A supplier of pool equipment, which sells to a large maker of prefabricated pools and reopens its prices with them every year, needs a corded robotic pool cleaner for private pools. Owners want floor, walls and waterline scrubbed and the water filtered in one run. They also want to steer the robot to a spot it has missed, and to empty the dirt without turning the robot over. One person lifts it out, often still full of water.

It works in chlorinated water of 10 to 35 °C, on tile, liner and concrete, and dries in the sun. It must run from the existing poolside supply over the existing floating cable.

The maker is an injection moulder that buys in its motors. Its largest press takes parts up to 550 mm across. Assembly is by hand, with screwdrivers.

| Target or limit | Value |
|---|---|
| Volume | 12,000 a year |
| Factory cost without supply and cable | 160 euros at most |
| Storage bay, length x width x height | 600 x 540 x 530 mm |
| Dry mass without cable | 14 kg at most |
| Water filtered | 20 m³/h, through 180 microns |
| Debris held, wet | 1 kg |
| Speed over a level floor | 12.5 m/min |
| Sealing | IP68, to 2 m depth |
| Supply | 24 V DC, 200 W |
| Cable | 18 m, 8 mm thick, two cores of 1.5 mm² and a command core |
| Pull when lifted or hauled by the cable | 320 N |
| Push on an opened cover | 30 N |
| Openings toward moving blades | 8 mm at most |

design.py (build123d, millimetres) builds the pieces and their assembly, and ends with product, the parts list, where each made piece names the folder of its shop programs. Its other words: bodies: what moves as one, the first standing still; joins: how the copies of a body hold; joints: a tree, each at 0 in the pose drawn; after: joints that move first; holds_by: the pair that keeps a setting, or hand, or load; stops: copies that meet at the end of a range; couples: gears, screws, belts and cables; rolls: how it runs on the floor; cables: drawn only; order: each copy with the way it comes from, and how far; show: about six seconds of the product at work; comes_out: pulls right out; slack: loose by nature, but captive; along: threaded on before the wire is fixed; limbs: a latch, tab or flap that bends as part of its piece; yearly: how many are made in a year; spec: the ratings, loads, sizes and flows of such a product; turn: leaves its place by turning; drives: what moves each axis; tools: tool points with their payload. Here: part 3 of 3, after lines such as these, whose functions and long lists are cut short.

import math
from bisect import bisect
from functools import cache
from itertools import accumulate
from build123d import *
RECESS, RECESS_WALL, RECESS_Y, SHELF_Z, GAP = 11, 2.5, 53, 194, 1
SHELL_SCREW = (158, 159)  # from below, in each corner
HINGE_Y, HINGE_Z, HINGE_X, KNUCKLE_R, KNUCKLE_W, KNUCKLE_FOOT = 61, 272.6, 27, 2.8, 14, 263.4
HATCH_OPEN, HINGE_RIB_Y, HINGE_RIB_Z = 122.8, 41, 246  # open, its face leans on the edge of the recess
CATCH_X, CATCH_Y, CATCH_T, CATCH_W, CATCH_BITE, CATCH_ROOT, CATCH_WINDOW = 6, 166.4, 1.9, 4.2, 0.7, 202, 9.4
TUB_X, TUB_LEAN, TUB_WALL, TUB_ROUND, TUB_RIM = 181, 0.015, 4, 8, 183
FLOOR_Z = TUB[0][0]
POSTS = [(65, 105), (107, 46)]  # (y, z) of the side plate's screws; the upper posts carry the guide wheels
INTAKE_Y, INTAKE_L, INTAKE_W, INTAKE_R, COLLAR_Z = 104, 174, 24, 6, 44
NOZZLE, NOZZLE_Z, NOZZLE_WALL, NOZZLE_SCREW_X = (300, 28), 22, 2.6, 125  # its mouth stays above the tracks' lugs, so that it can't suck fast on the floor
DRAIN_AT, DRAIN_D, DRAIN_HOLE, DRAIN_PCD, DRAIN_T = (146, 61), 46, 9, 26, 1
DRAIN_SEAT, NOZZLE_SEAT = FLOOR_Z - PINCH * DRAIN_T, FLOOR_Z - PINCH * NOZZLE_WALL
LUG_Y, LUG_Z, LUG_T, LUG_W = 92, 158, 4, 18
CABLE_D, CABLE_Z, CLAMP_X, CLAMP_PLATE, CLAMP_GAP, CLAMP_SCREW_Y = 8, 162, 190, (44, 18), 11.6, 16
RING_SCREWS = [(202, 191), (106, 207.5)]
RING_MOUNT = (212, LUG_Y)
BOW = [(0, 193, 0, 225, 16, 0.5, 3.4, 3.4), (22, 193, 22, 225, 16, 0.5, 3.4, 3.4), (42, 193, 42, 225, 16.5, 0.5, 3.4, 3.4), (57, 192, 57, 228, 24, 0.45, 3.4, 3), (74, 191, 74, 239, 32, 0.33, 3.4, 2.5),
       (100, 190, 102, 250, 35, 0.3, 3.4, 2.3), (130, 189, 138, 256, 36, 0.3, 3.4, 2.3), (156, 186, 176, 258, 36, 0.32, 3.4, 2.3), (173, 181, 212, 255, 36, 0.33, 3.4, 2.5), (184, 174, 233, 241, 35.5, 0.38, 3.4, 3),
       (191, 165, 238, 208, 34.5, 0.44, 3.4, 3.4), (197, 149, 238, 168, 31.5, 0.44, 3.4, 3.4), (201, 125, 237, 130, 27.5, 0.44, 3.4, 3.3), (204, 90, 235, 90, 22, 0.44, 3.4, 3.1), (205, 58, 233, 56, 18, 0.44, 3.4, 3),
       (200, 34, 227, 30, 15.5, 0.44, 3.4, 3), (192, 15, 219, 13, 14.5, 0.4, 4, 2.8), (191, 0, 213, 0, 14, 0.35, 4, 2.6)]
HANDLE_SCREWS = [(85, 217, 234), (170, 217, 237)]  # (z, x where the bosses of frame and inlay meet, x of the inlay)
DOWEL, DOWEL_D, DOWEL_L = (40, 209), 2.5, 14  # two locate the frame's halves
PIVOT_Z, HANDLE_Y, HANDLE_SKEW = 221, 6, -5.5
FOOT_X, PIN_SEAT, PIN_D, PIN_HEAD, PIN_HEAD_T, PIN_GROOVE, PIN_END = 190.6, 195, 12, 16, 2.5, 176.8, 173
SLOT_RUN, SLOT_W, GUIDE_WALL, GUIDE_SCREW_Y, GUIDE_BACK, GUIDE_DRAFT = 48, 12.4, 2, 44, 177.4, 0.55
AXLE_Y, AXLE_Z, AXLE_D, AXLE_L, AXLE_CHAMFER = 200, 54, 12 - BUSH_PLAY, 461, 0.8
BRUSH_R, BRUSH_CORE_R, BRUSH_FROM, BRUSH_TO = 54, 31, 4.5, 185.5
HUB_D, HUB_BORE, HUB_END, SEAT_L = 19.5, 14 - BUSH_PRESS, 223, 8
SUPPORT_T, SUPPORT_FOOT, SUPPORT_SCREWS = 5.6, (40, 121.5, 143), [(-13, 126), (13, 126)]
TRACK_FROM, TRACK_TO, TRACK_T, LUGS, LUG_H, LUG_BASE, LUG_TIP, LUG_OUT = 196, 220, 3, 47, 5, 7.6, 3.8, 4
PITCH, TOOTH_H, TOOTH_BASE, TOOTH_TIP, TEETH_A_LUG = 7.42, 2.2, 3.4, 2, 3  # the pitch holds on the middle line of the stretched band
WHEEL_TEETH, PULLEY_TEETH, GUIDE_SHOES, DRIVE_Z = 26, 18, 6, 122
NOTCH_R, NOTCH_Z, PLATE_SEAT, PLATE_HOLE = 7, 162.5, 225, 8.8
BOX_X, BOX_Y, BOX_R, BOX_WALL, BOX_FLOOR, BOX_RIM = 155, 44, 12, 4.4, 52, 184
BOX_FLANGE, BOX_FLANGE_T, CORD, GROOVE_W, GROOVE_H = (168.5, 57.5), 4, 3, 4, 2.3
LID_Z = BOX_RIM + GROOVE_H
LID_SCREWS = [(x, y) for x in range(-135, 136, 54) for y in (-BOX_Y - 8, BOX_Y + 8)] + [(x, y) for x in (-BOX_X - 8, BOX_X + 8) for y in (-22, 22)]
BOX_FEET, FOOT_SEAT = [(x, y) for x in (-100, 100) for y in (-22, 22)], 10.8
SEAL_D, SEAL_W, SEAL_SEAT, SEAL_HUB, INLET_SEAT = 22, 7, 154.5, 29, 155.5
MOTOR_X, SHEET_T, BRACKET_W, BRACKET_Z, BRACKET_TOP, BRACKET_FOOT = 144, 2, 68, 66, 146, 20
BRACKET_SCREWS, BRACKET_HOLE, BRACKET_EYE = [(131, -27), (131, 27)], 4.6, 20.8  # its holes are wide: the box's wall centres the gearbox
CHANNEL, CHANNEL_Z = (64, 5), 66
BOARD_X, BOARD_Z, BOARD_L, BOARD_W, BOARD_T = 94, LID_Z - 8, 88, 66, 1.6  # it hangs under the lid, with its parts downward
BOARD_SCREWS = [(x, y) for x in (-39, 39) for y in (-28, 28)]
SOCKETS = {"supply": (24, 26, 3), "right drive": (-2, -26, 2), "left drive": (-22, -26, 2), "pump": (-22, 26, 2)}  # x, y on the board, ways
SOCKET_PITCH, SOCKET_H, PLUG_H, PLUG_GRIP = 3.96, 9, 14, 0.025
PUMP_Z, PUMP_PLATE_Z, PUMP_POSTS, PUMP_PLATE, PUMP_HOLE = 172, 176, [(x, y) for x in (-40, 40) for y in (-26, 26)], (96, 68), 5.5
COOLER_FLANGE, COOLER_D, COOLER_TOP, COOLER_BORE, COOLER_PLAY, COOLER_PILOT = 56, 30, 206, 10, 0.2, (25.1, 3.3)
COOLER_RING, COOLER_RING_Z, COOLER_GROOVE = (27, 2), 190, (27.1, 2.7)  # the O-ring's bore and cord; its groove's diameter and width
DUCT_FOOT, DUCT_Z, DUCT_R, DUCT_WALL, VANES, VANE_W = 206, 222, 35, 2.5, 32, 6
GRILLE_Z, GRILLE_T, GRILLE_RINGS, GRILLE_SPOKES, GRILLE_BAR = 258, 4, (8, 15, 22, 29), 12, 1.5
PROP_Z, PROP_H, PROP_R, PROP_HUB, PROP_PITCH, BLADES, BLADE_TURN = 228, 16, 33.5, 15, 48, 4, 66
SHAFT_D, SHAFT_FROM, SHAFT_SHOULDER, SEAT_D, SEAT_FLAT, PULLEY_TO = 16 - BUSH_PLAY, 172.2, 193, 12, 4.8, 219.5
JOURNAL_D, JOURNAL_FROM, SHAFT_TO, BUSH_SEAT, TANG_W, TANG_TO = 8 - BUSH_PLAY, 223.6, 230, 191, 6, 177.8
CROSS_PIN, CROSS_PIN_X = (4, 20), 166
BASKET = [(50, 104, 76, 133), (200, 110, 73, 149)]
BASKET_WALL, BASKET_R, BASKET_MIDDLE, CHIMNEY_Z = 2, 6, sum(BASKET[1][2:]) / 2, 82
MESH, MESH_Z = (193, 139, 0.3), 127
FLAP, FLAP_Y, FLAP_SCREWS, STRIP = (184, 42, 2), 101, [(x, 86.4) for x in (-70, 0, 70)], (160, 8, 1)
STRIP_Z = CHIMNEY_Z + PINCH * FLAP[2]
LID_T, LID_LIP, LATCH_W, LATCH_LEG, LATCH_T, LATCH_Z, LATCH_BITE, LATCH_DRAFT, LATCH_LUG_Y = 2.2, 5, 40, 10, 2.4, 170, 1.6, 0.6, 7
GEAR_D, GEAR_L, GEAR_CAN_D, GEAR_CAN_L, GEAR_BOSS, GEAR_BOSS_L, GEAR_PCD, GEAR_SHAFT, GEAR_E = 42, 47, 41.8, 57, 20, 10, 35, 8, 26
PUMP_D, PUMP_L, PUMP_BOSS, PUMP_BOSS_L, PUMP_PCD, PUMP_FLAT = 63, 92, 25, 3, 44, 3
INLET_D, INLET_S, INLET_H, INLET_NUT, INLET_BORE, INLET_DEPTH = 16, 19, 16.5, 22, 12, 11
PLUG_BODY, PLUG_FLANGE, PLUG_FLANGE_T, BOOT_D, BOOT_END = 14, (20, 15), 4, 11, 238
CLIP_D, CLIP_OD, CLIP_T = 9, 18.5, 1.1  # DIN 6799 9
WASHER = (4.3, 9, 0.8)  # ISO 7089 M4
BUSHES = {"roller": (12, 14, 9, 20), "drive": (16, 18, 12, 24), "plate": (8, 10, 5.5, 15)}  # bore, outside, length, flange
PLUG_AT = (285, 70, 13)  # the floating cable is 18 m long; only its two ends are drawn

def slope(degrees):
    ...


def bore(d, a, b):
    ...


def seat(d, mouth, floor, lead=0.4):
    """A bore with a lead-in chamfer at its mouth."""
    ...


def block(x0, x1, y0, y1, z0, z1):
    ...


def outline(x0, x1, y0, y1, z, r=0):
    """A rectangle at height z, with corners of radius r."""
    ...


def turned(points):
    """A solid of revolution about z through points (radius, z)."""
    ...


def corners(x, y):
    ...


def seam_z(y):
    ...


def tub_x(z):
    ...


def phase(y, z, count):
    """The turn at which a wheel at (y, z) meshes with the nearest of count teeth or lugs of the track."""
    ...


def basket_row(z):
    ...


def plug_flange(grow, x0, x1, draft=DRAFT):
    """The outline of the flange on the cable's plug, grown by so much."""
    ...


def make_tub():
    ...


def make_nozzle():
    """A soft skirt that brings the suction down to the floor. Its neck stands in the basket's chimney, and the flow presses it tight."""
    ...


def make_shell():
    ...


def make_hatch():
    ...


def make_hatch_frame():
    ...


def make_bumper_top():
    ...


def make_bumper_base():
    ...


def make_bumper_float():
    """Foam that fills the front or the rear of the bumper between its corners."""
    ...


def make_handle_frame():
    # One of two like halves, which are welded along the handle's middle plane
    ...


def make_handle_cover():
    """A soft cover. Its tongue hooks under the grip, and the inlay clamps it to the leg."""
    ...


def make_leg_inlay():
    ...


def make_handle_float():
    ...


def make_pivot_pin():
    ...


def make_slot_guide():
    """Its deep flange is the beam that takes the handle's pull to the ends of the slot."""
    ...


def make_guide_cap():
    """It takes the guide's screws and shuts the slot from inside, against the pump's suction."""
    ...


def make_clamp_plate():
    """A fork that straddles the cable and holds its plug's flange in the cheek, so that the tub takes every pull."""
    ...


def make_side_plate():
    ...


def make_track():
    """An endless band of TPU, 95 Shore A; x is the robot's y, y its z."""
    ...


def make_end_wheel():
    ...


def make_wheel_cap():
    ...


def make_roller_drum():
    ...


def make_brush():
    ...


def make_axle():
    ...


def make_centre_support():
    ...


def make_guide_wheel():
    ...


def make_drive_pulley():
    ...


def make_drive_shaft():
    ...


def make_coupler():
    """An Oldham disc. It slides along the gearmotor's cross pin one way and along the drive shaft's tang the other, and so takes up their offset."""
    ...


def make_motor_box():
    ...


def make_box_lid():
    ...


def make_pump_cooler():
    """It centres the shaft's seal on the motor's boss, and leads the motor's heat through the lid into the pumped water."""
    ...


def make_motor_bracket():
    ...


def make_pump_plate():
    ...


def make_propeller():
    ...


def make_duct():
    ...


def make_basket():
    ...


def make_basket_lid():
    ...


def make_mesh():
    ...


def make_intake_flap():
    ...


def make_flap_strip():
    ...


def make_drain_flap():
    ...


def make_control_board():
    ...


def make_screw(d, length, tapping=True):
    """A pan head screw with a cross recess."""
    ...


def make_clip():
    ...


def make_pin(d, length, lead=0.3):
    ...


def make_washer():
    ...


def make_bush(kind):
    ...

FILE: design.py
def make_shaft_seal():
    """The open side, with the sprung lip, faces the water at +z."""
    r, room = GEAR_SHAFT / 2, (SEAL_D - GEAR_SHAFT) / 2
    case = [(0.93, 0), (1, 0.1), (1, 0.9), (0.93, 1), (0.76, 1), (0.72, 0.95), (0.72, 0.28)]
    lips = [(0.3, 0.28), (0.25, 0.42), (0.3, 0.56), (0.4, 0.62), (0.4, 0.88), (0.3, 0.95), (0.23, 0.95), (0, 0.72), (0.205, 0.28), (0, 0.1), (0, 0.04), (0.22, 0)]
    with BuildPart() as seal:
        add(turned([(r + a * room, b * SEAL_W) for a, b in case + lips]))
    return seal.part


def make_lid_seal():
    with BuildPart() as cord:
        with BuildSketch(Plane.XZ):
            with Locations((BOX_X, 0)):
                Circle(CORD / 2)
        sweep(path=outline(-BOX_X, BOX_X, -BOX_Y, BOX_Y, 0, BOX_R))
    return cord.part


def make_cooler_ring():
    with BuildPart() as cord:
        Torus(sum(COOLER_RING) / 2, COOLER_RING[1] / 2)
    return cord.part


def make_gearbox():
    with BuildPart() as gearbox:
        add(bore(GEAR_D, (0, 0, 0), (0, 0, -GEAR_L)))
        chamfer(gearbox.edges().filter_by(GeomType.CIRCLE), 0.4)
        add(bore(GEAR_BOSS, (0, 0, 0), (0, 0, GEAR_BOSS_L)))  # the nose, with the output bearing
        chamfer(gearbox.edges().group_by(Axis.Z)[-1], 0.8)
        with PolarLocations(GEAR_PCD / 2, 4, 45):
            Cylinder(2, 16, mode=Mode.SUBTRACT)
        add(bore(GEAR_SHAFT + 0.2, (0, 0, -8), (0, 0, GEAR_BOSS_L)), mode=Mode.SUBTRACT)
    return gearbox.part


def make_drive_motor():
    end = -GEAR_L - GEAR_CAN_L
    with BuildPart() as motor:
        add(bore(GEAR_CAN_D, (0, 0, -GEAR_L), (0, 0, end)))
        fillet(motor.edges().group_by(Axis.Z)[0], 1.2)
        add(bore(13, (0, 0, end), (0, 0, end - 2)))  # rear bearing
        with Locations((0, 14, end - 2.5), (0, -14, end - 2.5)):
            Box(3.8, 0.5, 7)  # terminals
    return motor.part


def motor_shaft(length):
    with BuildPart() as shaft:
        add(bore(GEAR_SHAFT, (0, 0, -8), (0, 0, length)))
        chamfer(shaft.edges().group_by(Axis.Z)[-1], 0.4)
    return shaft.part


def make_gear_shaft():
    with BuildPart() as shaft:
        add(motor_shaft(GEAR_E))
        add(bore(CROSS_PIN[0] - 0.02, (0, -GEAR_SHAFT, CROSS_PIN_X - MOTOR_X), (0, GEAR_SHAFT, CROSS_PIN_X - MOTOR_X)), mode=Mode.SUBTRACT)
    return shaft.part


def make_pump_motor():
    with BuildPart() as motor:
        r = PUMP_D / 2
        add(turned([(0, -PUMP_L - 3), (11, -PUMP_L - 3), (12, -PUMP_L), (r - 2, -PUMP_L), (r, 2 - PUMP_L), (r, 14 - PUMP_L), (r - 0.4, 14 - PUMP_L), (r - 0.4, -10), (r, -10), (r, 0), (PUMP_BOSS / 2, 0), (PUMP_BOSS / 2, PUMP_BOSS_L), (0, PUMP_BOSS_L)]))
        with PolarLocations(PUMP_PCD / 2, 4, 45):
            Cylinder(2.5, 20, mode=Mode.SUBTRACT)
        Cylinder(GEAR_SHAFT / 2 + 0.1, 16, mode=Mode.SUBTRACT)
        with Locations((20, -10, -PUMP_L - 3), (20, -18, -PUMP_L - 3)):
            Box(6.3, 0.8, 8)  # terminals
    return motor.part


def make_pump_shaft():
    length = PROP_Z + PROP_H - 3 - PUMP_Z
    with BuildPart() as shaft:
        add(motor_shaft(length))
        add([block(PUMP_FLAT, 9, -9, 9, PROP_Z - PUMP_Z, length), bore(4, (0, 0, length), (0, 0, length - 10))], mode=Mode.SUBTRACT)
    return shaft.part


def hexagon(across, z0, z1):
    with BuildPart() as nut:
        with BuildSketch(Plane.XY.offset(z0)):
            RegularPolygon(across / 2, 6, major_radius=False)
        extrude(amount=z1 - z0)
    return nut.part


def make_inlet():
    """A potted panel socket, which keeps the box tight with or without its plug."""
    r, mouth = INLET_D / 2, INLET_BORE / 2
    with BuildPart() as inlet:
        add([turned([(0, -12), (r - 0.7, -12), (r, -11.3), (r, INLET_H), (0, INLET_H)]), hexagon(INLET_S, 1, 5.5)])
        add(seat(2 * mouth, (0, 0, INLET_H), (0, 0, INLET_H - INLET_DEPTH), 0.8), mode=Mode.SUBTRACT)
    return inlet.part


def make_inlet_ring():
    with BuildPart() as ring_:
        add(turned([(INLET_D / 2 + 0.1, 0), (INLET_S / 2 + 1, 0), (INLET_S / 2 + 1, 1.2), (INLET_D / 2 + 0.1, 1.2)]))
    return ring_.part


def make_inlet_nut():
    with BuildPart() as nut:
        add(hexagon(INLET_NUT, -5, 0))
        Cylinder(INLET_D / 2, 12, mode=Mode.SUBTRACT)
    return nut.part


def make_inlet_plug():
    """It is moulded onto the cable: a sealing nose, a flange for the clamp plate, and a long bend sleeve."""
    mouth, nose, body = INLET_SEAT + INLET_H + 0.5, INLET_BORE / 2, PLUG_BODY / 2
    tip = mouth - INLET_DEPTH
    with BuildPart() as plug:
        with Locations(Plane.YZ.location * Pos(0, CABLE_Z)):
            add(turned([(0, tip), (nose - 0.8, tip), (nose, tip + 0.8), (nose, mouth), (body, mouth), (body, CLAMP_X), (BOOT_D / 2, CLAMP_X), (BOOT_D / 2, CLAMP_X + 8), (CABLE_D / 2 + 0.5, BOOT_END), (0, BOOT_END)]))
        add(plug_flange(0, CLAMP_X - PLUG_FLANGE_T, CLAMP_X, 0))
    return plug.part


def plug_body(ways, top, grip=0):
    half, thick = ways * SOCKET_PITCH / 2 + grip, 3 + grip
    return block(-half, half, -thick, thick, 3, top).fuse(block(-1, 1, 3, 3.8, 3, top))  # with its key


def make_socket(ways):
    with BuildPart() as socket:
        Box(ways * SOCKET_PITCH + 2, 9.4, SOCKET_H, align=(Align.CENTER, Align.CENTER, Align.MIN))
        add(plug_body(ways, SOCKET_H), mode=Mode.SUBTRACT)
    return socket.part


def make_plug(ways):
    with BuildPart() as plug:
        add(plug_body(ways, PLUG_H, PLUG_GRIP))
        with Locations((0, 0, PLUG_H)), GridLocations(SOCKET_PITCH, 0, ways, 1):
            Box(3, 3.4, 4, mode=Mode.SUBTRACT)
    return plug.part


def make_cable_plug():
    with BuildPart() as plug:
        add(turned([(0, 0), (6, 0), (8, 16), (10, 17), (10, 42), (13, 43), (13, 60), (9, 60), (9, 66), (7.5, 66), (7.5, 54), (0, 54)]))
        with PolarLocations(4, 3):
            add(bore(2, (0, 0, 54), (0, 0, 63)))
    return plug.part


SIDES = [Rot(0, 0, 0), Rot(0, 0, 180)]  # right and left, or rear and front
HANDLE = Pos(0, HANDLE_Y, PIVOT_Z) * Rot(0, 0, HANDLE_SKEW)
BOARD = Pos(BOARD_X, 0, BOARD_Z) * Rot(180, 0, 0)
BOX_TOP = LID_Z + BOX_WALL
BOX_INSIDE = BOX_X - BOX_WALL - (BOX_RIM - CABLE_Z + INLET_NUT / 2) * slope(0.7)
UP, DOWN, OUT, IN = (0, 0, 1), (0, 0, -1), (1, 0, 0), (-1, 0, 0)


def axis(y, z, turn=0):
    """The place of a piece that turns about a line along x."""
    return Pos(0, y, z) * Rot(0, 90, 0) * Rot(0, 0, turn)


def driven(at, way):
    """The place of a screw whose head bears at that point."""
    return Plane(at, z_dir=-Vector(way)).location


def mesh_place(wall):
    """A mesh lies on the inside of the basket's inner (1) or outer (2) wall."""
    way, lean = 1 if wall == 1 else -1, (BASKET[1][wall + 1] - BASKET[0][wall + 1]) / (BASKET[1][0] - BASKET[0][0])
    return Plane((0, basket_row(MESH_Z)[wall] + way * BASKET_WALL, MESH_Z), x_dir=(1, 0, 0), z_dir=(0, way, -way * lean)).location


DRIVES = [side * axis(0, DRIVE_Z, phase(0, DRIVE_Z, LUGS * TEETH_A_LUG)) for side in SIDES]
MOTORS = [side * axis(0, DRIVE_Z) * Pos(0, 0, MOTOR_X) for side in SIDES]
ROLLERS = [side * axis(y, AXLE_Z) for side in SIDES for y in (-AXLE_Y, AXLE_Y)]  # right front, right rear, left rear, left front
WHEEL_STEP = 360 / WHEEL_TEETH
WHEELS = [side * axis(y, AXLE_Z, (phase(y, AXLE_Z, LUGS * TEETH_A_LUG) + WHEEL_STEP / 2) % WHEEL_STEP - WHEEL_STEP / 2) for side in SIDES for y in (-AXLE_Y, AXLE_Y)]
GUIDES = [side * axis(y, POSTS[0][1], phase(y, POSTS[0][1], LUGS)) for side in SIDES for y in (-POSTS[0][0], POSTS[0][0])]
PLUGS = {name: BOARD * Pos(x, y, BOARD_T) for name, (x, y, _) in SOCKETS.items()}

if __name__ == "__main__":
    hatch, hatch_frame, bumper_float, side_plate, track = make_hatch(), make_hatch_frame(), make_bumper_float(), make_side_plate(), make_track()
    handle_frame, handle_cover, leg_inlay, handle_float, pivot_pin, slot_guide = make_handle_frame(), make_handle_cover(), make_leg_inlay(), make_handle_float(), make_pivot_pin(), make_slot_guide()
    end_wheel, wheel_cap, roller_drum, brush, axle, centre_support = make_end_wheel(), make_wheel_cap(), make_roller_drum(), make_brush(), make_axle(), make_centre_support()
    guide_cap, guide_wheel, drive_pulley, drive_shaft, motor_bracket = make_guide_cap(), make_guide_wheel(), make_drive_pulley(), make_drive_shaft(), make_motor_bracket()
    basket, basket_lid, mesh, intake_flap, flap_strip, drain_flap = make_basket(), make_basket_lid(), make_mesh(), make_intake_flap(), make_flap_strip(), make_drain_flap()
    gearbox, drive_motor, gear_shaft, shaft_seal, clip, washer = make_gearbox(), make_drive_motor(), make_gear_shaft(), make_shaft_seal(), make_clip(), make_washer()
    roller_bush, drive_bush, plate_bush, socket, plug = make_bush("roller"), make_bush("drive"), make_bush("plate"), make_socket(2), make_plug(2)
    nozzle, coupler, cross_pin, dowel = make_nozzle(), make_coupler(), make_pin(*CROSS_PIN, 0.4), make_pin(DOWEL_D, DOWEL_L)
    assembly = Compound(children=[
        Location() * make_tub(),  # Tub-1
        Location() * make_shell(),  # Shell-1
        *[side * hatch for side in SIDES],  # Hatch
        *[side * hatch_frame for side in SIDES],  # Hatch frame
        Location() * make_bumper_top(),  # Bumper top-1
        Location() * make_bumper_base(),  # Bumper base-1
        *[side * bumper_float for side in SIDES],  # Bumper float
        *[HANDLE * side * handle_frame for side in SIDES],  # Handle frame
        *[HANDLE * side * Pos(DOWEL[0], DOWEL_L / 2, DOWEL[1]) * Rot(90, 0, 0) * dowel for side in SIDES],  # Handle dowel
        *[HANDLE * side * handle_cover for side in SIDES],  # Handle cover
        *[HANDLE * side * leg_inlay for side in SIDES],  # Leg inlay
        *[HANDLE * side * handle_float for side in SIDES],  # Handle float
        *[HANDLE * side * axis(0, 0) * pivot_pin for side in SIDES],  # Pivot pin
        *[HANDLE * side * axis(0, 0) * Pos(0, 0, PIN_GROOVE - CLIP_T) * clip for side in SIDES],  # Pivot clip
        *[side * slot_guide for side in SIDES],  # Slot guide
        *[side * guide_cap for side in SIDES],  # Guide cap
        *[side * side_plate for side in SIDES],  # Side plate
        *[side * Plane.YZ.location * track for side in SIDES],  # Track
        *[place * end_wheel for place in WHEELS],  # End wheel
        *[place * wheel_cap for place in WHEELS],  # Wheel cap
        *[place * roller_drum for place in WHEELS],  # Roller drum
        *[place * brush for place in WHEELS],  # Brush
        *[place * end * roller_bush for place in ROLLERS for end in (Pos(0, 0, BRUSH_FROM) * Rot(180, 0, 0), Pos(0, 0, HUB_END))],  # Roller bush
        *[side * axis(AXLE_Y, AXLE_Z) * axle for side in SIDES],  # Axle
        *[side * centre_support for side in SIDES],  # Centre support
        *[place * guide_wheel for place in GUIDES],  # Guide wheel
        *[place * drive_pulley for place in DRIVES],  # Drive pulley
        *[place * drive_shaft for place in DRIVES],  # Drive shaft
        *[place * Pos(0, 0, PULLEY_TO + 0.15) * Rot(0, 0, 90) * clip for place in DRIVES],  # Pulley clip
        *[place * coupler for place in DRIVES],  # Coupler
        *[place * Pos(0, CROSS_PIN[1] / 2, CROSS_PIN_X) * Rot(90, 0, 0) * cross_pin for place in DRIVES],  # Cross pin
        *[place * Pos(0, 0, BUSH_SEAT) * drive_bush for place in DRIVES],  # Drive bush
        *[place * Pos(0, 0, PLATE_SEAT) * Rot(180, 0, 0) * plate_bush for place in DRIVES],  # Plate bush
        Location() * make_motor_box(),  # Motor box-1
        Location() * make_box_lid(),  # Box lid-1
        Pos(0, 0, BOX_RIM + GROOVE_H / 2) * make_lid_seal(),  # Lid seal-1
        *[place * shaft_seal for place in [*(side * axis(0, DRIVE_Z) * Pos(0, 0, SEAL_SEAT) for side in SIDES), Pos(0, 0, COOLER_TOP - SEAL_W)]],  # Shaft seal
        *[side * motor_bracket for side in SIDES],  # Motor bracket
        *[place * gearbox for place in MOTORS],  # Gearbox
        *[place * drive_motor for place in MOTORS],  # Drive motor
        *[place * Pos(0, 0, MOTOR_X) * gear_shaft for place in DRIVES],  # Gear shaft
        Pos(0, 0, PUMP_Z) * make_pump_motor(),  # Pump motor-1
        Pos(0, 0, PUMP_Z) * make_pump_shaft(),  # Pump shaft-1
        Location() * make_pump_cooler(),  # Pump cooler-1
        Pos(0, 0, COOLER_RING_Z) * make_cooler_ring(),  # Cooler ring-1
        Pos(0, 0, PUMP_PLATE_Z) * make_pump_plate(),  # Pump plate-1
        Location() * make_propeller(),  # Propeller-1
        Location() * make_duct(),  # Duct-1
        BOARD * make_control_board(),  # Control board-1
        PLUGS["supply"] * make_socket(3),  # Supply socket-1
        PLUGS["supply"] * make_plug(3),  # Supply plug-1
        *[place * socket for place in list(PLUGS.values())[1:]],  # Motor socket
        *[place * plug for place in list(PLUGS.values())[1:]],  # Motor plug
        axis(0, CABLE_Z, 30) * Pos(0, 0, INLET_SEAT) * make_inlet(),  # Inlet socket-1
        axis(0, CABLE_Z) * Pos(0, 0, INLET_SEAT) * make_inlet_ring(),  # Inlet ring-1
        axis(0, CABLE_Z, 30) * Pos(0, 0, BOX_INSIDE) * make_inlet_nut(),  # Inlet nut-1
        Location() * make_inlet_plug(),  # Inlet plug-1
        axis(0, CABLE_Z, 90) * Pos(0, 0, CLAMP_X) * make_clamp_plate(),  # Clamp plate-1
        Pos(PLUG_AT) * Rot(-90, 0, 0) * make_cable_plug(),  # Cable plug-1
        *[side * basket for side in SIDES],  # Basket
        *[side * basket_lid for side in SIDES],  # Basket lid
        *[side * mesh_place(wall) * mesh for side in SIDES for wall in (1, 2)],  # Filter mesh
        *[side * Pos(0, FLAP_Y, CHIMNEY_Z) * intake_flap for side in SIDES],  # Intake flap
        *[side * Pos(0, FLAP_SCREWS[0][1], STRIP_Z) * flap_strip for side in SIDES],  # Flap strip
        *[side * Pos(*DRAIN_AT, FLOOR_Z - DRAIN_T) * drain_flap for side in SIDES],  # Drain flap
        *[side * Pos(*DRAIN_AT, DRAIN_SEAT - WASHER[2]) * washer for side in SIDES],  # Drain washer
        *[side * nozzle for side in SIDES],  # Nozzle
        *[Pos(x, y, NOZZLE_SEAT - WASHER[2]) * washer for x, y in corners(NOZZLE_SCREW_X, INTAKE_Y)],  # Nozzle washer
        *[driven((x, y, NOZZLE_SEAT - WASHER[2]), UP) * make_screw(3.5, 13) for x, y in corners(NOZZLE_SCREW_X, INTAKE_Y)],  # Nozzle screw
        *[driven((CLAMP_X + SHEET_T, y, CABLE_Z), IN) * make_screw(3.5, 13) for y in (-CLAMP_SCREW_Y, CLAMP_SCREW_Y)],  # Clamp screw
        *[side * driven((PLATE_SEAT, way * y, z), IN) * make_screw(4.2, 19) for side in SIDES for y, z in POSTS for way in (-1, 1)],  # Plate screw
        *[driven((x, y, FLOOR_Z), UP) * make_screw(4.2, 16) for x, y in BOX_FEET],  # Box screw
        *[driven((x, y, BOX_TOP), DOWN) * make_screw(3.5, 19) for x, y in LID_SCREWS],  # Lid screw
        *[driven((x, y, TUB_RIM - 3), UP) * make_screw(3.5, 19) for x, y in corners(*SHELL_SCREW)],  # Shell screw
        *[driven((x, y, seam_z(y) - 4), UP) * make_screw(3.5, 19) for spot in RING_SCREWS for x, y in corners(*spot)],  # Bumper screw
        *[driven((x, y, LUG_Z - LUG_T), UP) * make_screw(3.5, 32) for x, y in corners(*RING_MOUNT)],  # Lug screw
        *[side * driven((tub_x(PIVOT_Z) + 0.5, y, PIVOT_Z), IN) * make_screw(3.5, 19) for side in SIDES for y in (-GUIDE_SCREW_Y, GUIDE_SCREW_Y)],  # Guide screw
        *[HANDLE * side * driven((meet - 2.5, 0, z), OUT) * make_screw(3.5, 13) for side in SIDES for z, meet, _ in HANDLE_SCREWS],  # Handle screw
        *[side * driven((x, y, FLOOR_Z - 3), UP) * make_screw(3.5, 13) for side in SIDES for x, y in SUPPORT_SCREWS],  # Support screw
        *[side * driven((*DRAIN_AT, DRAIN_SEAT - WASHER[2]), UP) * make_screw(3.5, 11) for side in SIDES],  # Drain screw
        *[side * driven((x, y, BRACKET_Z + SHEET_T), DOWN) * make_screw(3.5, 11) for side in SIDES for x, y in BRACKET_SCREWS],  # Bracket screw
        *[driven((x, y, PUMP_PLATE_Z), UP) * make_screw(3.5, 13) for x, y in PUMP_POSTS],  # Pump plate screw
        *[driven((x, y, DUCT_FOOT + 3), DOWN) * make_screw(3.5, 13) for x, y in PUMP_POSTS],  # Duct screw
        *[BOARD * driven((x, y, BOARD_T), DOWN) * make_screw(2.9, 9.5) for x, y in BOARD_SCREWS],  # Board screw
        *[side * driven((x, y, STRIP_Z + STRIP[2]), DOWN) * make_screw(2.9, 9.5) for side in SIDES for x, y in FLAP_SCREWS],  # Flap screw
        *[place * spot * Pos(0, 0, SHEET_T) * make_screw(4, 8, False) for place in MOTORS for spot in PolarLocations(GEAR_PCD / 2, 4, 45)],  # Gearbox screw
        *[Pos(0, 0, PUMP_PLATE_Z + SHEET_T) * spot * make_screw(5, 14, False) for spot in PolarLocations(PUMP_PCD / 2, 4, 45)],  # Pump screw
        Pos(0, 0, PROP_Z + PROP_H) * make_screw(4, 10, False),  # Propeller screw-1
    ])


def copies(name, first, last=None):
    return [f"{name}-{k}" for k in range(first, (last or first) + 1)]


def made(folder, material, finish, **more):
    return {"folder": folder, "material": material, "finish": finish, **more}


def stainless(name):
    return {"bought": name, "material": "stainless steel 316", "finish": "stainless steel"}


def tapped(d, pitch, pcd, depth):
    return [{"male": False, "d": d, "pitch": pitch, "from": [x, y, 0], "to": [x, y, -depth]} for x, y in corners(pcd / 8 ** 0.5, pcd / 8 ** 0.5)]


def put(names, way=UP, travel=60, **more):
    return {"put": [names] if isinstance(names, str) else names, "from": list(way), "travel": travel, **more}


def group(name, first, *steps):
    return {"group": name, "steps": [{"put": [first] if isinstance(first, str) else first}, *steps]}


def hinge(name, at, along=OUT, **more):
    return {"name": name, "type": "hinge", "on": "frame", "moves": name, "at": list(at), "axis": list(along), **more}


def lead(d, finish, *stops):
    return {"d": d, "finish": finish, "through": [["frame", list(at), list(way)] for at, way in stops]}


def pin_of(socket_name, k):
    """Where a wire enters way k of a plug on the board."""
    x, y, ways = SOCKETS[socket_name]
    return BOARD_X + x + (k - (ways - 1) / 2) * SOCKET_PITCH, -y, BOARD_Z - BOARD_T - PLUG_H + 1


WHITE, BLUE, DARK, GREY, PALE, BLACK = (f"{colour} plastic" for colour in ("#eef0ea", "#0f4f86", "#4d5657", "#727b78", "#c9cbd8", "#25292a"))
GEARMOTOR = "planetary gear motor 42 mm, 24 V, 60 rpm, 4 N m, 1.8 A, 100:1, nose 20 x 10, cross-drilled shaft 8 x 26"
PUMP_MOTOR = "brushed DC motor 63 x 92, 20 V, 65 W, 2800 rpm, 0.22 N m, 4.1 A, two ball bearings"
INLET = "potted panel socket M16 x 1.5, 3 pins, keyed, 24 V, 10 A, IP68"
SIDE_NAMES, END_NAMES, WAYS = ("right", "left"), ("rear", "front"), (1, -1)
ROLLER_NAMES = ["right front roller", "right rear roller", "left rear roller", "left front roller"]
GUIDE_NAMES = [name.replace("roller", "guide") for name in ROLLER_NAMES]
HANDLE_AXIS = Vector(1, 0, 0).rotate(Axis.Z, HANDLE_SKEW)
HANDLE_SWING, HANDLE_SLIDE, BASKET_TILT, BASKET_LIFT, CATCH_BEND, LATCH_BEND = (-88, 87.4), 2 * HANDLE_Y, 0.1, 230, 4.5, 5
CATCHES = {end: {f"{end} {side} catch": CATCH_BEND for side in SIDE_NAMES} for end in END_NAMES}
LATCHES = {end: {f"{end} {side} latch": LATCH_BEND for side in SIDE_NAMES} for end in END_NAMES}
FLAP_ROOT, FLAP_OPEN = FLAP_SCREWS[0][1] + STRIP[1] / 2 + 1.5, 60  # the pump's suction lifts the flaps; they fall shut on the dirt when it stops
LATCH_X = BASKET[1][1] + 4
TERMINAL_X, PUMP_TERMINAL_Z = MOTOR_X - GEAR_L - GEAR_CAN_L - 4, PUMP_Z - PUMP_L - 5


def across_drive(k):
    """The way along a drive's cross pin."""
    return (DRIVES[k - 1] * Pos(0, -1, 0)).position - DRIVES[k - 1].position


def roller_steps(k, way):
    """One half of a roller, built aside."""
    side = (way, 0, 0)
    return group(ROLLER_NAMES[k - 1], f"Roller drum-{k}", put(f"Roller bush-{2 * k - 1}", (-way, 0, 0), 20), put(f"Brush-{k}", (-way, 0, 0), 200), put(f"End wheel-{k}", side, 30), put(f"Wheel cap-{k}", side, 20), put(f"Roller bush-{2 * k}", side, 20))


order = [
    group("board", "Control board-1", put(["Supply socket-1", *copies("Motor socket", 1, 3)], DOWN, 20)),
    *(group(f"{name} gearmotor", [f"Gearbox-{k}", f"Drive motor-{k}", f"Gear shaft-{k}"], put(f"Motor bracket-{k}", (way, 0, 0)), put(copies("Gearbox screw", 4 * k - 3, 4 * k), (way, 0, 0))) for k, name, way in zip((1, 2), SIDE_NAMES, WAYS)),
    group("pump", ["Pump motor-1", "Pump shaft-1"], put("Pump cooler-1", UP, 80), put("Pump plate-1", UP, 80), put(copies("Pump screw", 1, 4)), put("Cooler ring-1", UP, 80), put("Shaft seal-3")),
    # The leads are plugged in under the raised lid, and their slack falls beside the right gearmotor as it goes down
    group("lid", "Box lid-1", put("@pump", DOWN, 90), put(copies("Pump plate screw", 1, 4), DOWN, 120), put("@board", DOWN, 120), put(copies("Board screw", 1, 4), DOWN, 120),
          put(["Supply plug-1", *copies("Motor plug", 1, 3)], DOWN, 30)),
    # The motor unit is shut and tested for leaks before it goes into the tub
    group("motor unit", "Motor box-1", put(["Inlet socket-1", "Inlet ring-1"], OUT, 30), {"put": ["Inlet nut-1"], "path": [[-15, 0, 0], [0, 0, 60]]},
          *(step for k, name, way in zip((1, 2), SIDE_NAMES, WAYS) for step in (
              {"put": [f"@{name} gearmotor"], "path": [[-way * 30, 0, 0], [0, 0, 140]]}, put(copies("Bracket screw", 2 * k - 1, 2 * k), UP, 140), put(f"Shaft seal-{k}", (way, 0, 0), 25),
              put(f"Cross pin-{k}", across_drive(k), 25), put(f"Coupler-{k}", (way, 0, 0), 20))),
          put("Lid seal-1"), put("@lid", UP, 180), put(copies("Lid screw", 1, len(LID_SCREWS))), put("Propeller-1"), put("Propeller screw-1"), put("Duct-1"), put(copies("Duct screw", 1, 4))),
    group("bumper", "Bumper base-1", put(copies("Bumper float", 1, 2)), put("Bumper top-1"), put(copies("Bumper screw", 1, 8), DOWN)),
    *(roller_steps(k, 1 if k < 3 else -1) for k in range(1, 5)),
    *(group(f"{end} roller", f"Axle-{k}", put(f"Centre support-{k}", OUT, 250), put(f"@right {end} roller", OUT, 250), put(f"@left {end} roller", IN, 250)) for k, end in zip((1, 2), END_NAMES)),
    *(group(f"{name} plate", f"Side plate-{k}", put(f"Plate bush-{k}", (-way, 0, 0), 40)) for k, name, way in zip((1, 2), SIDE_NAMES, WAYS)),
    *(group(f"{end} basket", f"Basket-{k}", *({"put": [f"Filter mesh-{2 * k - 1 + wall}"], "path": [[0, way * step, 0], [0, 0, 160]]} for wall, step in ((0, 0.5), (1, -0.5))), put(f"Intake flap-{k}", UP, 140), put(f"Flap strip-{k}", UP, 140),
            put(copies("Flap screw", 3 * k - 2, 3 * k), UP, 140), put(f"Basket lid-{k}", UP, 60)) for k, end, way in zip((1, 2), END_NAMES, WAYS)),
    *(group(f"{end} hatch", f"Hatch-{k}", put(f"Hatch frame-{k}")) for k, end in zip((1, 2), END_NAMES)),
    group("shell", "Shell-1", *(put(f"@{end} hatch") for end in END_NAMES)),
    group("handle", "Handle frame-1", *(put(names, HANDLE_AXIS.rotate(Axis.Z, -90), 50) for names in (copies("Handle dowel", 1, 2), copies("Handle float", 1, 2), "Handle frame-2"))),
    {"put": ["Tub-1"]}, *(put(copies(f"Drain {piece}", 1, 2), DOWN, 20) for piece in ("flap", "washer", "screw")), put("@motor unit", UP, 230), put(copies("Box screw", 1, 4), DOWN, 30),
    put(copies("Nozzle", 1, 2), DOWN, 40), *(put(copies(f"Nozzle {piece}", 1, 4), DOWN, 40) for piece in ("washer", "screw")),
    *(step for k, way in zip((1, 2), WAYS) for step in (
        put(f"Drive bush-{k}", (way, 0, 0)), put(f"Drive shaft-{k}", (way, 0, 0), 80), put(f"Drive pulley-{k}", (way, 0, 0)), put(f"Pulley clip-{k}", across_drive(k), 30),
        put(copies("Guide wheel", 2 * k - 1, 2 * k), (way, 0, 0)))),
    put("@bumper", UP, 120), put(copies("Lug screw", 1, 4), DOWN, 40),
    *({"put": [f"Slot guide-{k}"], "path": [[-way * 15, 0, 0], [0, 0, 60]]} for k, way in zip((1, 2), WAYS)),
    put("@handle", UP, 90),
    *(step for k, way in zip((1, 2), WAYS) for step in (
        put(f"Pivot pin-{k}", HANDLE_AXIS * way), put(f"Pivot clip-{k}", UP, 40), {"put": [f"Guide cap-{k}"], "path": [[-way * 10, 0, 0], [0, 0, 60]]}, put(copies("Guide screw", 2 * k - 1, 2 * k), (way, 0, 0)),
        put(f"Handle cover-{k}", HANDLE_AXIS * way + Vector(0, 0, 0.4), 190),
        put(f"Leg inlay-{k}", HANDLE_AXIS * way), put(copies("Handle screw", 2 * k - 1, 2 * k), HANDLE_AXIS * -way))),
    *(put(f"@{end} basket", (0, way * BASKET_TILT, 1), 200) for end, way in zip(END_NAMES, WAYS)),
    {"put": ["@shell"], "path": [[0, 0, 85], [0, -450, 0]]}, put(copies("Shell screw", 1, 4), DOWN, 160),
    *(put(f"@{end} roller", (0, way, -1), 110) for end, way in zip(END_NAMES, WAYS)), put(copies("Support screw", 1, 4), DOWN, 20),
    {"put": copies("Track", 1, 2), "in_place": "wound"},  # each is an endless band that is stretched over its wheels
    put("Inlet plug-1", OUT, 100), {"put": ["Clamp plate-1"], "path": [[0, 0, -2], [70, 0, 0]]}, put(copies("Clamp screw", 1, 2), OUT, 70),
    *(step for k, name, way in zip((1, 2), SIDE_NAMES, WAYS) for step in (put(f"@{name} plate", (way, 0, 0)), put(copies("Plate screw", 4 * k - 3, 4 * k), (way, 0, 0)))),
    put("Cable plug-1"),
]

# Supply: the poolside box gives an isolated 24 V, 200 W (8.3 A) and holds the keys, the timer and the radio; its off key cuts every motor.
# The floating cable (two cores of 1.5 mm2, 0.42 ohm in all, and a command core) plugs into the 10 A inlet socket, whose leads go to J1.
# Pump rail, 6.3 A fuse: pump motor, 4.1 A rated and held to 4.3 A by its shunt, from a MOSFET with driver and flyback diode, by J4. It is wound for the 20 V that the cable leaves.
# Drive rail, 5 A fuse: right and left gearmotor, 1.8 A rated, from a DRV8870 bridge each, whose shunt limits it to 1.83 A, by J2 and J3.
# All three at their limits take 8.0 A, and leave 20.6 V at the robot. The controller reads each shunt, and backs off a track that draws over 1.1 A for half a second.
# 5 V and 3.3 V rails, from regulators on the drive rail, 15 mA: microcontroller, gate driver, and a motion sensor for tilt and heading. There are no brakes or encoders.
# Heat: the pump motor's 17 W go through its cooler into the water, at about 0.6 K/W. The microcontroller stops all motors when it measures 85 C in the box.
cables = [lead(CABLE_D, "#1f7fd0 rubber", ((BOOT_END, 0, CABLE_Z), OUT), ((BOOT_END + 34, 0, CABLE_Z - 38), DOWN), ((PLUG_AT[0], 20, 50), (0, 0.3, -1)), (PLUG_AT, (0, 1, 0)))]
# The leads between box and lid have the slack to be plugged in while the lid is raised 90 mm
for k, colour in enumerate(("red", "black", "yellow")):
    lane = -26 - 3.5 * k
    cables.append(lead(2.4, f"{colour} plastic", ((INLET_SEAT - 12, 2.8 * (1 - k), CABLE_Z), IN), ((128 + 3 * k, -15 - k, CABLE_Z - 8), (0, -1, -0.6)), ((134, lane, 122), DOWN), ((116, lane, 92), IN),
                       ((98 + 4 * k, lane, 120), UP), (pin_of("supply", k), UP)))
for k, colour in enumerate(("red", "black")):
    across, low = 14 * (2 * k - 1), BOX_FLOOR + BOX_WALL + 3
    cables.append(lead(1.8, f"{colour} plastic", ((TERMINAL_X, across, DRIVE_Z - 2), DOWN), ((TERMINAL_X + 20, across, 90), OUT), ((108, 25 + 2.5 * k, 88), OUT), ((126 + 2.5 * k, 26 + 2.5 * k, 110), UP),
                       (pin_of("right drive", k), UP)))
    cables.append(lead(1.8, f"{colour} plastic", ((-TERMINAL_X, across, DRIVE_Z - 2), DOWN), ((-56, across / 7, 80), DOWN), ((-CHANNEL[0] / 2 - 4, across / 14, low), OUT), ((CHANNEL[0] / 2 + 4, across / 14, low), OUT),
                       ((98, 32 + 2.5 * k, low), OUT), ((118, 32 + 2.5 * k, 82), UP), ((98, 32 + 2.5 * k, 122), (-1, 0, 0.7)), (pin_of("left drive", k), UP)))
    cables.append(lead(2.2, f"{('black', 'red')[k]} plastic", ((23, -18 + 8 * k, PUMP_TERMINAL_Z), OUT), ((42 + 4 * k, -27, 94), UP), ((44 + 4 * k, -28, 122), UP), (pin_of("pump", k), UP)))

product = {
    "name": "Tracked robotic pool cleaner",
    "yearly": 12000,
    "pieces": {
        "Tub": made("tub", "ABS", DARK),
        "Shell": made("shell", "ASA", WHITE),
        "Hatch": made("hatch", "ASA", BLUE),
        "Hatch frame": made("hatch_frame", "ASA", GREY),
        "Bumper top": made("bumper_top", "ASA", DARK),
        "Bumper base": made("bumper_base", "ASA", DARK),
        "Bumper float": made("bumper_float", "foam", "white foam"),
        "Handle frame": made("handle_frame", "ASA", WHITE),
        "Handle cover": made("handle_cover", "TPU", "#5b6566 plastic"),
        "Leg inlay": made("leg_inlay", "ASA", WHITE),
        "Handle float": made("handle_float", "foam", "white foam"),
        "Pivot pin": made("pivot_pin", "stainless steel 316", "stainless steel"),
        "Slot guide": made("slot_guide", "acetal (POM)", PALE),
        "Guide cap": made("guide_cap", "acetal (POM)", PALE),
        "Side plate": made("side_plate", "ASA", GREY),
        "Track": made("track", "TPU", "#3b3f3d rubber"),
        "End wheel": made("end_wheel", "acetal (POM)", PALE),
        "Wheel cap": made("wheel_cap", "acetal (POM)", PALE),
        "Roller drum": made("roller_drum", "PVC", BLACK),
        "Brush": made("brush", "TPE", "#2f3a35 rubber"),
        "Axle": made("axle", "stainless steel 316", "stainless steel"),
        "Centre support": made("centre_support", "acetal (POM)", BLACK),
        "Guide wheel": made("guide_wheel", "acetal (POM)", PALE),
        "Drive pulley": made("drive_pulley", "acetal (POM)", PALE),
        "Drive shaft": made("drive_shaft", "stainless steel 316", "stainless steel"),
        "Coupler": made("coupler", "acetal (POM)", BLACK),
        "Motor box": made("motor_box", "PP-GF30", BLACK),
        "Box lid": made("box_lid", "PP-GF30", BLACK),
        "Motor bracket": made("motor_bracket", "galvanised steel DX51D", "zinc steel"),
        "Pump plate": made("pump_plate", "galvanised steel DX51D", "zinc steel"),
        "Pump cooler": made("pump_cooler", "aluminium 6061-T6", "dark grey anodised aluminium"),
        "Propeller": made("propeller", "PP-GF30", BLACK),
        "Duct": made("duct", "ASA", WHITE),
        "Control board": made("control_board", "FR4", "green"),
        "Basket": made("basket", "PP", "#b9bdbc plastic"),
        "Basket lid": made("basket_lid", "PP", "#b9bdbc plastic"),
        "Filter mesh": made("filter_mesh", "fabric", "white fabric"),  # woven, 180 microns
        "Intake flap": made("intake_flap", "silicone", "#dfe3e0 rubber"),
        "Flap strip": made("flap_strip", "stainless steel 316", "stainless steel"),
        "Drain flap": made("drain_flap", "rubber EPDM", "black rubber"),
        "Nozzle": made("nozzle", "TPE", "#2f3a35 rubber"),
        "Clamp plate": made("clamp_plate", "stainless steel 316", "stainless steel"),
        "Gearbox": {"bought": GEARMOTOR, "material": "steel and zinc", "finish": "steel", "grams": 330, "threads": tapped(4, 0.7, GEAR_PCD, 8)},
        "Drive motor": {"bought": GEARMOTOR, "material": "zinc steel", "finish": "grey zinc steel", "grams": 290},
        "Gear shaft": {"bought": GEARMOTOR, "material": "stainless steel 316", "finish": "stainless steel", "grams": 16},
        "Pump motor": {"bought": PUMP_MOTOR, "material": "zinc steel", "finish": "blackened steel", "grams": 1200, "threads": tapped(5, 0.8, PUMP_PCD, 10)},

        "Pump shaft": {"bought": PUMP_MOTOR, "material": "stainless steel 316", "finish": "stainless steel", "grams": 28,
                       "threads": [{"male": False, "d": 4, "pitch": 0.7, "from": [0, 0, PROP_Z + PROP_H - 3 - PUMP_Z], "to": [0, 0, PROP_Z + PROP_H - 13 - PUMP_Z]}]},
        "Shaft seal": {"bought": "rotary shaft seal 8 x 22 x 7, twin lip, NBR, stainless spring", "material": "rubber NBR", "finish": "black rubber", "grams": 5},
        "Lid seal": {"bought": "O-ring 244 x 3, NBR", "material": "rubber NBR", "finish": "black rubber", "grams": 7},
        "Cooler ring": {"bought": "ORING 27x2", "material": "rubber NBR", "finish": "black rubber"},
        **{f"{kind.capitalize()} bush": {"bought": "flanged plain bush {} x {} x {}, flange {}, acetal, for use under water".format(*sizes), "material": "acetal (POM)", "finish": "dark grey plastic", "grams": 1} for kind, sizes in BUSHES.items()},
        "Inlet socket": {"bought": INLET, "material": "PBT", "finish": "black plastic", "grams": 9, "threads": [{"male": True, "d": INLET_D, "pitch": 1.5, "from": [0, 0, 1], "to": [0, 0, -12]}]},
        "Inlet ring": {"bought": INLET, "material": "rubber NBR", "finish": "black rubber", "grams": 0.3},
        "Inlet nut": {"bought": "locknut M16 x 1.5, nylon", "material": "pa6", "finish": "light grey", "grams": 1.3, "threads": [{"male": False, "d": INLET_D, "pitch": 1.5, "from": [0, 0, 0], "to": [0, 0, -5]}]},
        "Inlet plug": {"bought": "moulded plug of the floating cable, 3 pins, keyed, two O-rings, 24 V, 10 A, IP68", "material": "PVC", "finish": "#1f7fd0 plastic", "grams": 14},
        "Cable plug": {"bought": "sealed cable plug, 3 pins, 24 V, 10 A, IP68", "material": "pa6", "finish": "black plastic", "grams": 30},
        **{f"{use} {half}": {"bought": f"keyed wire-to-board {half}, {ways} ways, 3.96 mm, 10 A", "material": "pa6", "finish": "white plastic", "grams": 1} for use, ways in (("Supply", 3), ("Motor", 2)) for half in ("socket", "plug")},
        **{f"{use} washer": stainless("ISO7089 M4") for use in ("Drain", "Nozzle")},
        "Cross pin": stainless("ISO2338 4x20"), "Handle dowel": stainless("ISO2338 2.5x14"), "Pivot clip": stainless("DIN6799 9"), "Pulley clip": stainless("DIN6799 9"),
        "Plate screw": stainless("TAPPING 4.2x19"), "Box screw": stainless("TAPPING 4.2x16"), "Lug screw": stainless("TAPPING 3.5x32"),
        **{f"{use} screw": stainless("TAPPING 3.5x11") for use in ("Drain", "Bracket")},
        **{f"{use} screw": stainless("TAPPING 3.5x19") for use in ("Lid", "Shell", "Bumper", "Guide")},
        **{f"{use} screw": stainless("TAPPING 3.5x13") for use in ("Clamp", "Handle", "Support", "Nozzle", "Pump plate", "Duct")},
        **{f"{use} screw": stainless("TAPPING 2.9x9.5") for use in ("Board", "Flap")},
        # The metric screws turn or shake, and are bought with a locking patch on the thread
        "Gearbox screw": stainless("ISO7045 M4x8"), "Pump screw": stainless("ISO7045 M5x14"), "Propeller screw": stainless("ISO7045 M4x10"),
    },
    "bodies": {
        "frame": ["Tub-1"],
        **{f"{name} drive": [f"{piece}-{k}" for piece in ("Gear shaft", "Cross pin", "Coupler", "Drive shaft", "Drive pulley", "Pulley clip")] for k, name in enumerate(SIDE_NAMES, 1)},
        **{name: [f"{piece}-{k}" for piece in ("Roller drum", "Brush", "End wheel", "Wheel cap")] + copies("Roller bush", 2 * k - 1, 2 * k) for k, name in enumerate(ROLLER_NAMES, 1)},
        **{name: [f"Guide wheel-{k}"] for k, name in enumerate(GUIDE_NAMES, 1)},
        "pump": ["Pump shaft-1", "Propeller-1", "Propeller screw-1"],
        "handle": [f"{piece}-{k}" for piece in ("Handle frame", "Handle dowel", "Handle cover", "Leg inlay", "Handle float", "Pivot pin", "Pivot clip") for k in (1, 2)] + copies("Handle screw", 1, 4),
        **{f"{end} hatch": [f"Hatch-{k}", f"Hatch frame-{k}"] for k, end in enumerate(END_NAMES, 1)},
        **{f"{end} basket": [f"{piece}-{k}" for piece in ("Basket", "Intake flap", "Flap strip")] + copies("Filter mesh", 2 * k - 1, 2 * k) + copies("Flap screw", 3 * k - 2, 3 * k) for k, end in enumerate(END_NAMES, 1)},
        **{f"{end} lid": [f"Basket lid-{k}"] for k, end in enumerate(END_NAMES, 1)},
    },
    "joins": [
        ["Handle frame-1", "Handle frame-2", "weld"],
        *([f"Handle dowel-{k}", f"Handle frame-{half}", "press"] for k in (1, 2) for half in (1, 2)),
        *([f"Hatch frame-{k}", f"Hatch-{k}", "glue"] for k in (1, 2)),  # solvent-cemented, ASA to ASA
        *([f"Cross pin-{k}", f"Gear shaft-{k}", "press"] for k in (1, 2)),
        *([f"Wheel cap-{k}", f"End wheel-{k}", "weld"] for k in range(1, 5)),  # ultrasonic, on a shear joint
        *([f"Brush-{k}", f"Roller drum-{k}", "press"] for k in range(1, 5)),  # stretched on, over four keys
        # These fits only centre: keys carry the wheel's torque, and each wheel and bush is shut in along its shaft by its neighbours
        *([f"End wheel-{k}", f"Roller drum-{k}", "press"] for k in range(1, 5)),
        *(join for k in (1, 2) for join in ([f"Drive bush-{k}", "Tub-1", "press"], [f"Plate bush-{k}", f"Side plate-{k}", "press"])),
        *([f"Roller bush-{2 * k - 1 + end}", f"{piece}-{k}", "press"] for k in range(1, 5) for end, piece in enumerate(("Roller drum", "End wheel"))),
        *([f"Filter mesh-{k}", f"Basket-{(k + 1) // 2}", "weld"] for k in range(1, 5)),  # a hot tool melts the frame into the polyester weave
        *([f"Shaft seal-{k}", seat, "press"] for k, seat in enumerate(("Motor box-1", "Motor box-1", "Pump cooler-1"), 1)),
        # Each plug also has a latch, which isn't drawn
        *(join for use, k in (("Supply", 1), ("Motor", 1), ("Motor", 2), ("Motor", 3)) for join in ([f"{use} socket-{k}", "Control board-1", "solder"], [f"{use} plug-{k}", f"{use} socket-{k}", "press"])),
    ],
    "joints": [
        *(hinge(f"{name} drive", (way * BUSH_SEAT, 0, DRIVE_Z)) for name, way in zip(SIDE_NAMES, WAYS)),
        *(hinge(name, (place * Pos(0, 0, BRUSH_TO / 2)).position) for name, place in zip(ROLLER_NAMES, ROLLERS)),
        *(hinge(name, (place * Pos(0, 0, TRACK_FROM + 12)).position) for name, place in zip(GUIDE_NAMES, GUIDES)),
        hinge("pump", (0, 0, PUMP_Z), UP),
        {"name": "handle", "type": "turn-slide", "on": "frame", "moves": "handle", "at": [0, HANDLE_Y, PIVOT_Z], "axis": [0, -1, 0], "about": list(HANDLE_AXIS), "range": {"slide": [0, HANDLE_SLIDE], "turn": list(HANDLE_SWING)}, "slack": True, "holds_by": "load"},
        *(hinge(f"{end} hatch", (0, way * HINGE_Y, HINGE_Z), (way, 0, 0), range=[0, HATCH_OPEN], after=CATCHES[end], holds_by=[f"Hatch frame-{k}", "Shell-1"]) for k, end, way in zip((1, 2), END_NAMES, WAYS)),
        *({"name": f"{end} basket", "type": "slide", "on": "frame", "moves": f"{end} basket", "at": [0, way * INTAKE_Y, BASKET[0][0]], "axis": [0, way * BASKET_TILT, 1], "range": [0, BASKET_LIFT], "comes_out": True, "holds_by": "hand", "after": {f"{end} hatch": HATCH_OPEN}}
          for end, way in zip(END_NAMES, WAYS)),
        *({"name": f"{end} lid", "type": "slide", "on": f"{end} basket", "moves": f"{end} lid", "at": [0, way * BASKET_MIDDLE, BASKET[1][0]], "axis": list(UP), "range": [0, 50], "comes_out": True,
           "holds_by": [f"Basket lid-{k}", f"Basket-{k}"], "after": {f"{end} hatch": HATCH_OPEN, f"{end} basket": BASKET_LIFT, **LATCHES[end]}} for k, end, way in zip((1, 2), END_NAMES, WAYS)),
    ],
    "limbs": [{"name": name, "of": f"Hatch frame-{k}", "box": [[way * side * CATCH_X - 3, CATCH_Y - 0.3, SHELF_Z - 8], [way * side * CATCH_X + 3, CATCH_Y + CATCH_W + 0.3, CATCH_ROOT]],
               "at": [side * (CATCH_X - CATCH_T / 2), way * (CATCH_Y + CATCH_W / 2), CATCH_ROOT], "axis": [0, side, 0], "range": [0, CATCH_BEND]} for k, end, way in zip((1, 2), END_NAMES, WAYS) for name, side in zip(CATCHES[end], WAYS)]
             + [{"name": name, "of": f"Basket lid-{k}", "box": [[way * side * LATCH_X - 4, BASKET_MIDDLE - LATCH_W, LATCH_Z - 12], [way * side * LATCH_X + 4, BASKET_MIDDLE + LATCH_W, BASKET[1][0] - 0.5]],
                 "at": [side * (BASKET[1][1] + 0.3 + LATCH_T / 2), way * BASKET_MIDDLE, BASKET[1][0] - 0.5], "axis": [0, -side, 0], "range": [0, LATCH_BEND]}
                for k, end, way in zip((1, 2), END_NAMES, WAYS) for name, side in zip(LATCHES[end], WAYS)]
             + [{"name": f"{end} flap", "of": f"Intake flap-{k}", "box": [[-FLAP[0], FLAP_ROOT - FLAP_Y, -1], [FLAP[0], FLAP[1], FLAP[2] + 1]], "at": [0, way * FLAP_ROOT, CHIMNEY_Z + FLAP[2] / 2],
                 "axis": [way, 0, 0], "range": [0, FLAP_OPEN]} for k, end, way in zip((1, 2), END_NAMES, WAYS)],
    "stops": [{"joint": f"{end} hatch", "at": HATCH_OPEN, "between": [f"Hatch-{k}", "Shell-1"]} for k, end in enumerate(END_NAMES, 1)]
             + [{"joint": "handle.turn", "at": angle, "between": [f"Handle frame-{k}", "Bumper top-1"]} for k, angle in enumerate(HANDLE_SWING, 1)],
    "couples": [
        *({"follows": name, "drive": f"{name.split()[0]} drive", "between": [f"End wheel-{k}", f"Drive pulley-{(k + 1) // 2}"], "belt": f"Track-{(k + 1) // 2}"} for k, name in enumerate(ROLLER_NAMES, 1)),
        *({"follows": name, "drive": f"{name.split()[0]} drive", "between": [f"Guide wheel-{k}", f"Drive pulley-{(k + 1) // 2}"], "belt": f"Track-{(k + 1) // 2}", "crossed": True} for k, name in enumerate(GUIDE_NAMES, 1)),
    ],
    # 320 deg/s at the pulleys, through 18 to 26 teeth, is 12.5 m/min on the brushes. The propeller's 48 mm pitch at 2800 rpm moves 20 m3/h, at a quarter of slip.
    # The peaks are what the current limits allow.
    "drives": [
        *({"joint": f"{name} drive", "by": [f"Gearbox-{k}", f"Gear shaft-{k}"], "rated": 4, "peak": 4.1, "speed": 320} for k, name in enumerate(SIDE_NAMES, 1)),
        {"joint": "pump", "by": ["Pump motor-1", "Pump shaft-1"], "rated": 0.22, "peak": 0.23, "speed": 16800},
    ],
    # Under water it weighs about 3 N with the air that it keeps, and 7 N flooded. The jet (10 N) and the nozzles' suction (2 N) press it on a wall, where its fins, at a friction of 0.5, lift 6 N.
    "rolls": {"along": [0, -1, 0], "wheels": [[name, f"Brush-{k}"] for k, name in enumerate(ROLLER_NAMES, 1)], "driven_by": ROLLER_NAMES[0]},  # in air the fins fold, and it stands on its tracks
    "tools": [{"on": "Tub-1", "at": [0, -INTAKE_Y, FLOOR_Z], "payload_kg": 1}],
    "cables": cables,
    "order": order,
    "show": [
        {"move": {"right drive": 640, "left drive": 640, "pump": 2880, "front flap": FLAP_OPEN, "rear flap": FLAP_OPEN, "handle.slide": HANDLE_SLIDE}, "seconds": 2, "steady": True},
        {"move": {"right drive": 0, "left drive": 0, "pump": 5760, "handle.slide": 0, "handle.turn": -70}, "seconds": 2, "steady": True},
        {"move": {"front flap": 0, "rear flap": 0, **CATCHES["front"]}, "seconds": 0.2},
        {"move": {"front hatch": HATCH_OPEN}, "seconds": 0.8},
        {"move": {"front basket": BASKET_LIFT}, "seconds": 1},
        {"move": LATCHES["front"], "seconds": 0.2},
        {"move": {"front lid": 50}, "seconds": 0.5},
    ],
    "spec": {"grams": 12500, "volts": 24, "watts": 200, "ip": 68,
             "loads": [{"on": "Handle frame-1", "newtons": 320, "way": list(UP), "at": [0, HANDLE_Y + 4, PIVOT_Z + BOW[0][1]]},  # lifted out of the pool with 20 litres in it
                       {"on": "Inlet plug-1", "newtons": 320, "way": list(OUT), "at": [CLAMP_X + 8, 0, CABLE_Z]},  # or hauled by its cable
                       {"joint": "front hatch", "newtons": 30}],  # pushed against its stop
             "flows": [{"of": "water", "bar": 0.02, "in": [0, -INTAKE_Y, NOZZLE_Z + 10], "out": [0, DUCT_R - 5, GRILLE_Z + 6], "open": {"front flap": FLAP_OPEN, "rear flap": FLAP_OPEN}, "bore": 8}]},
}
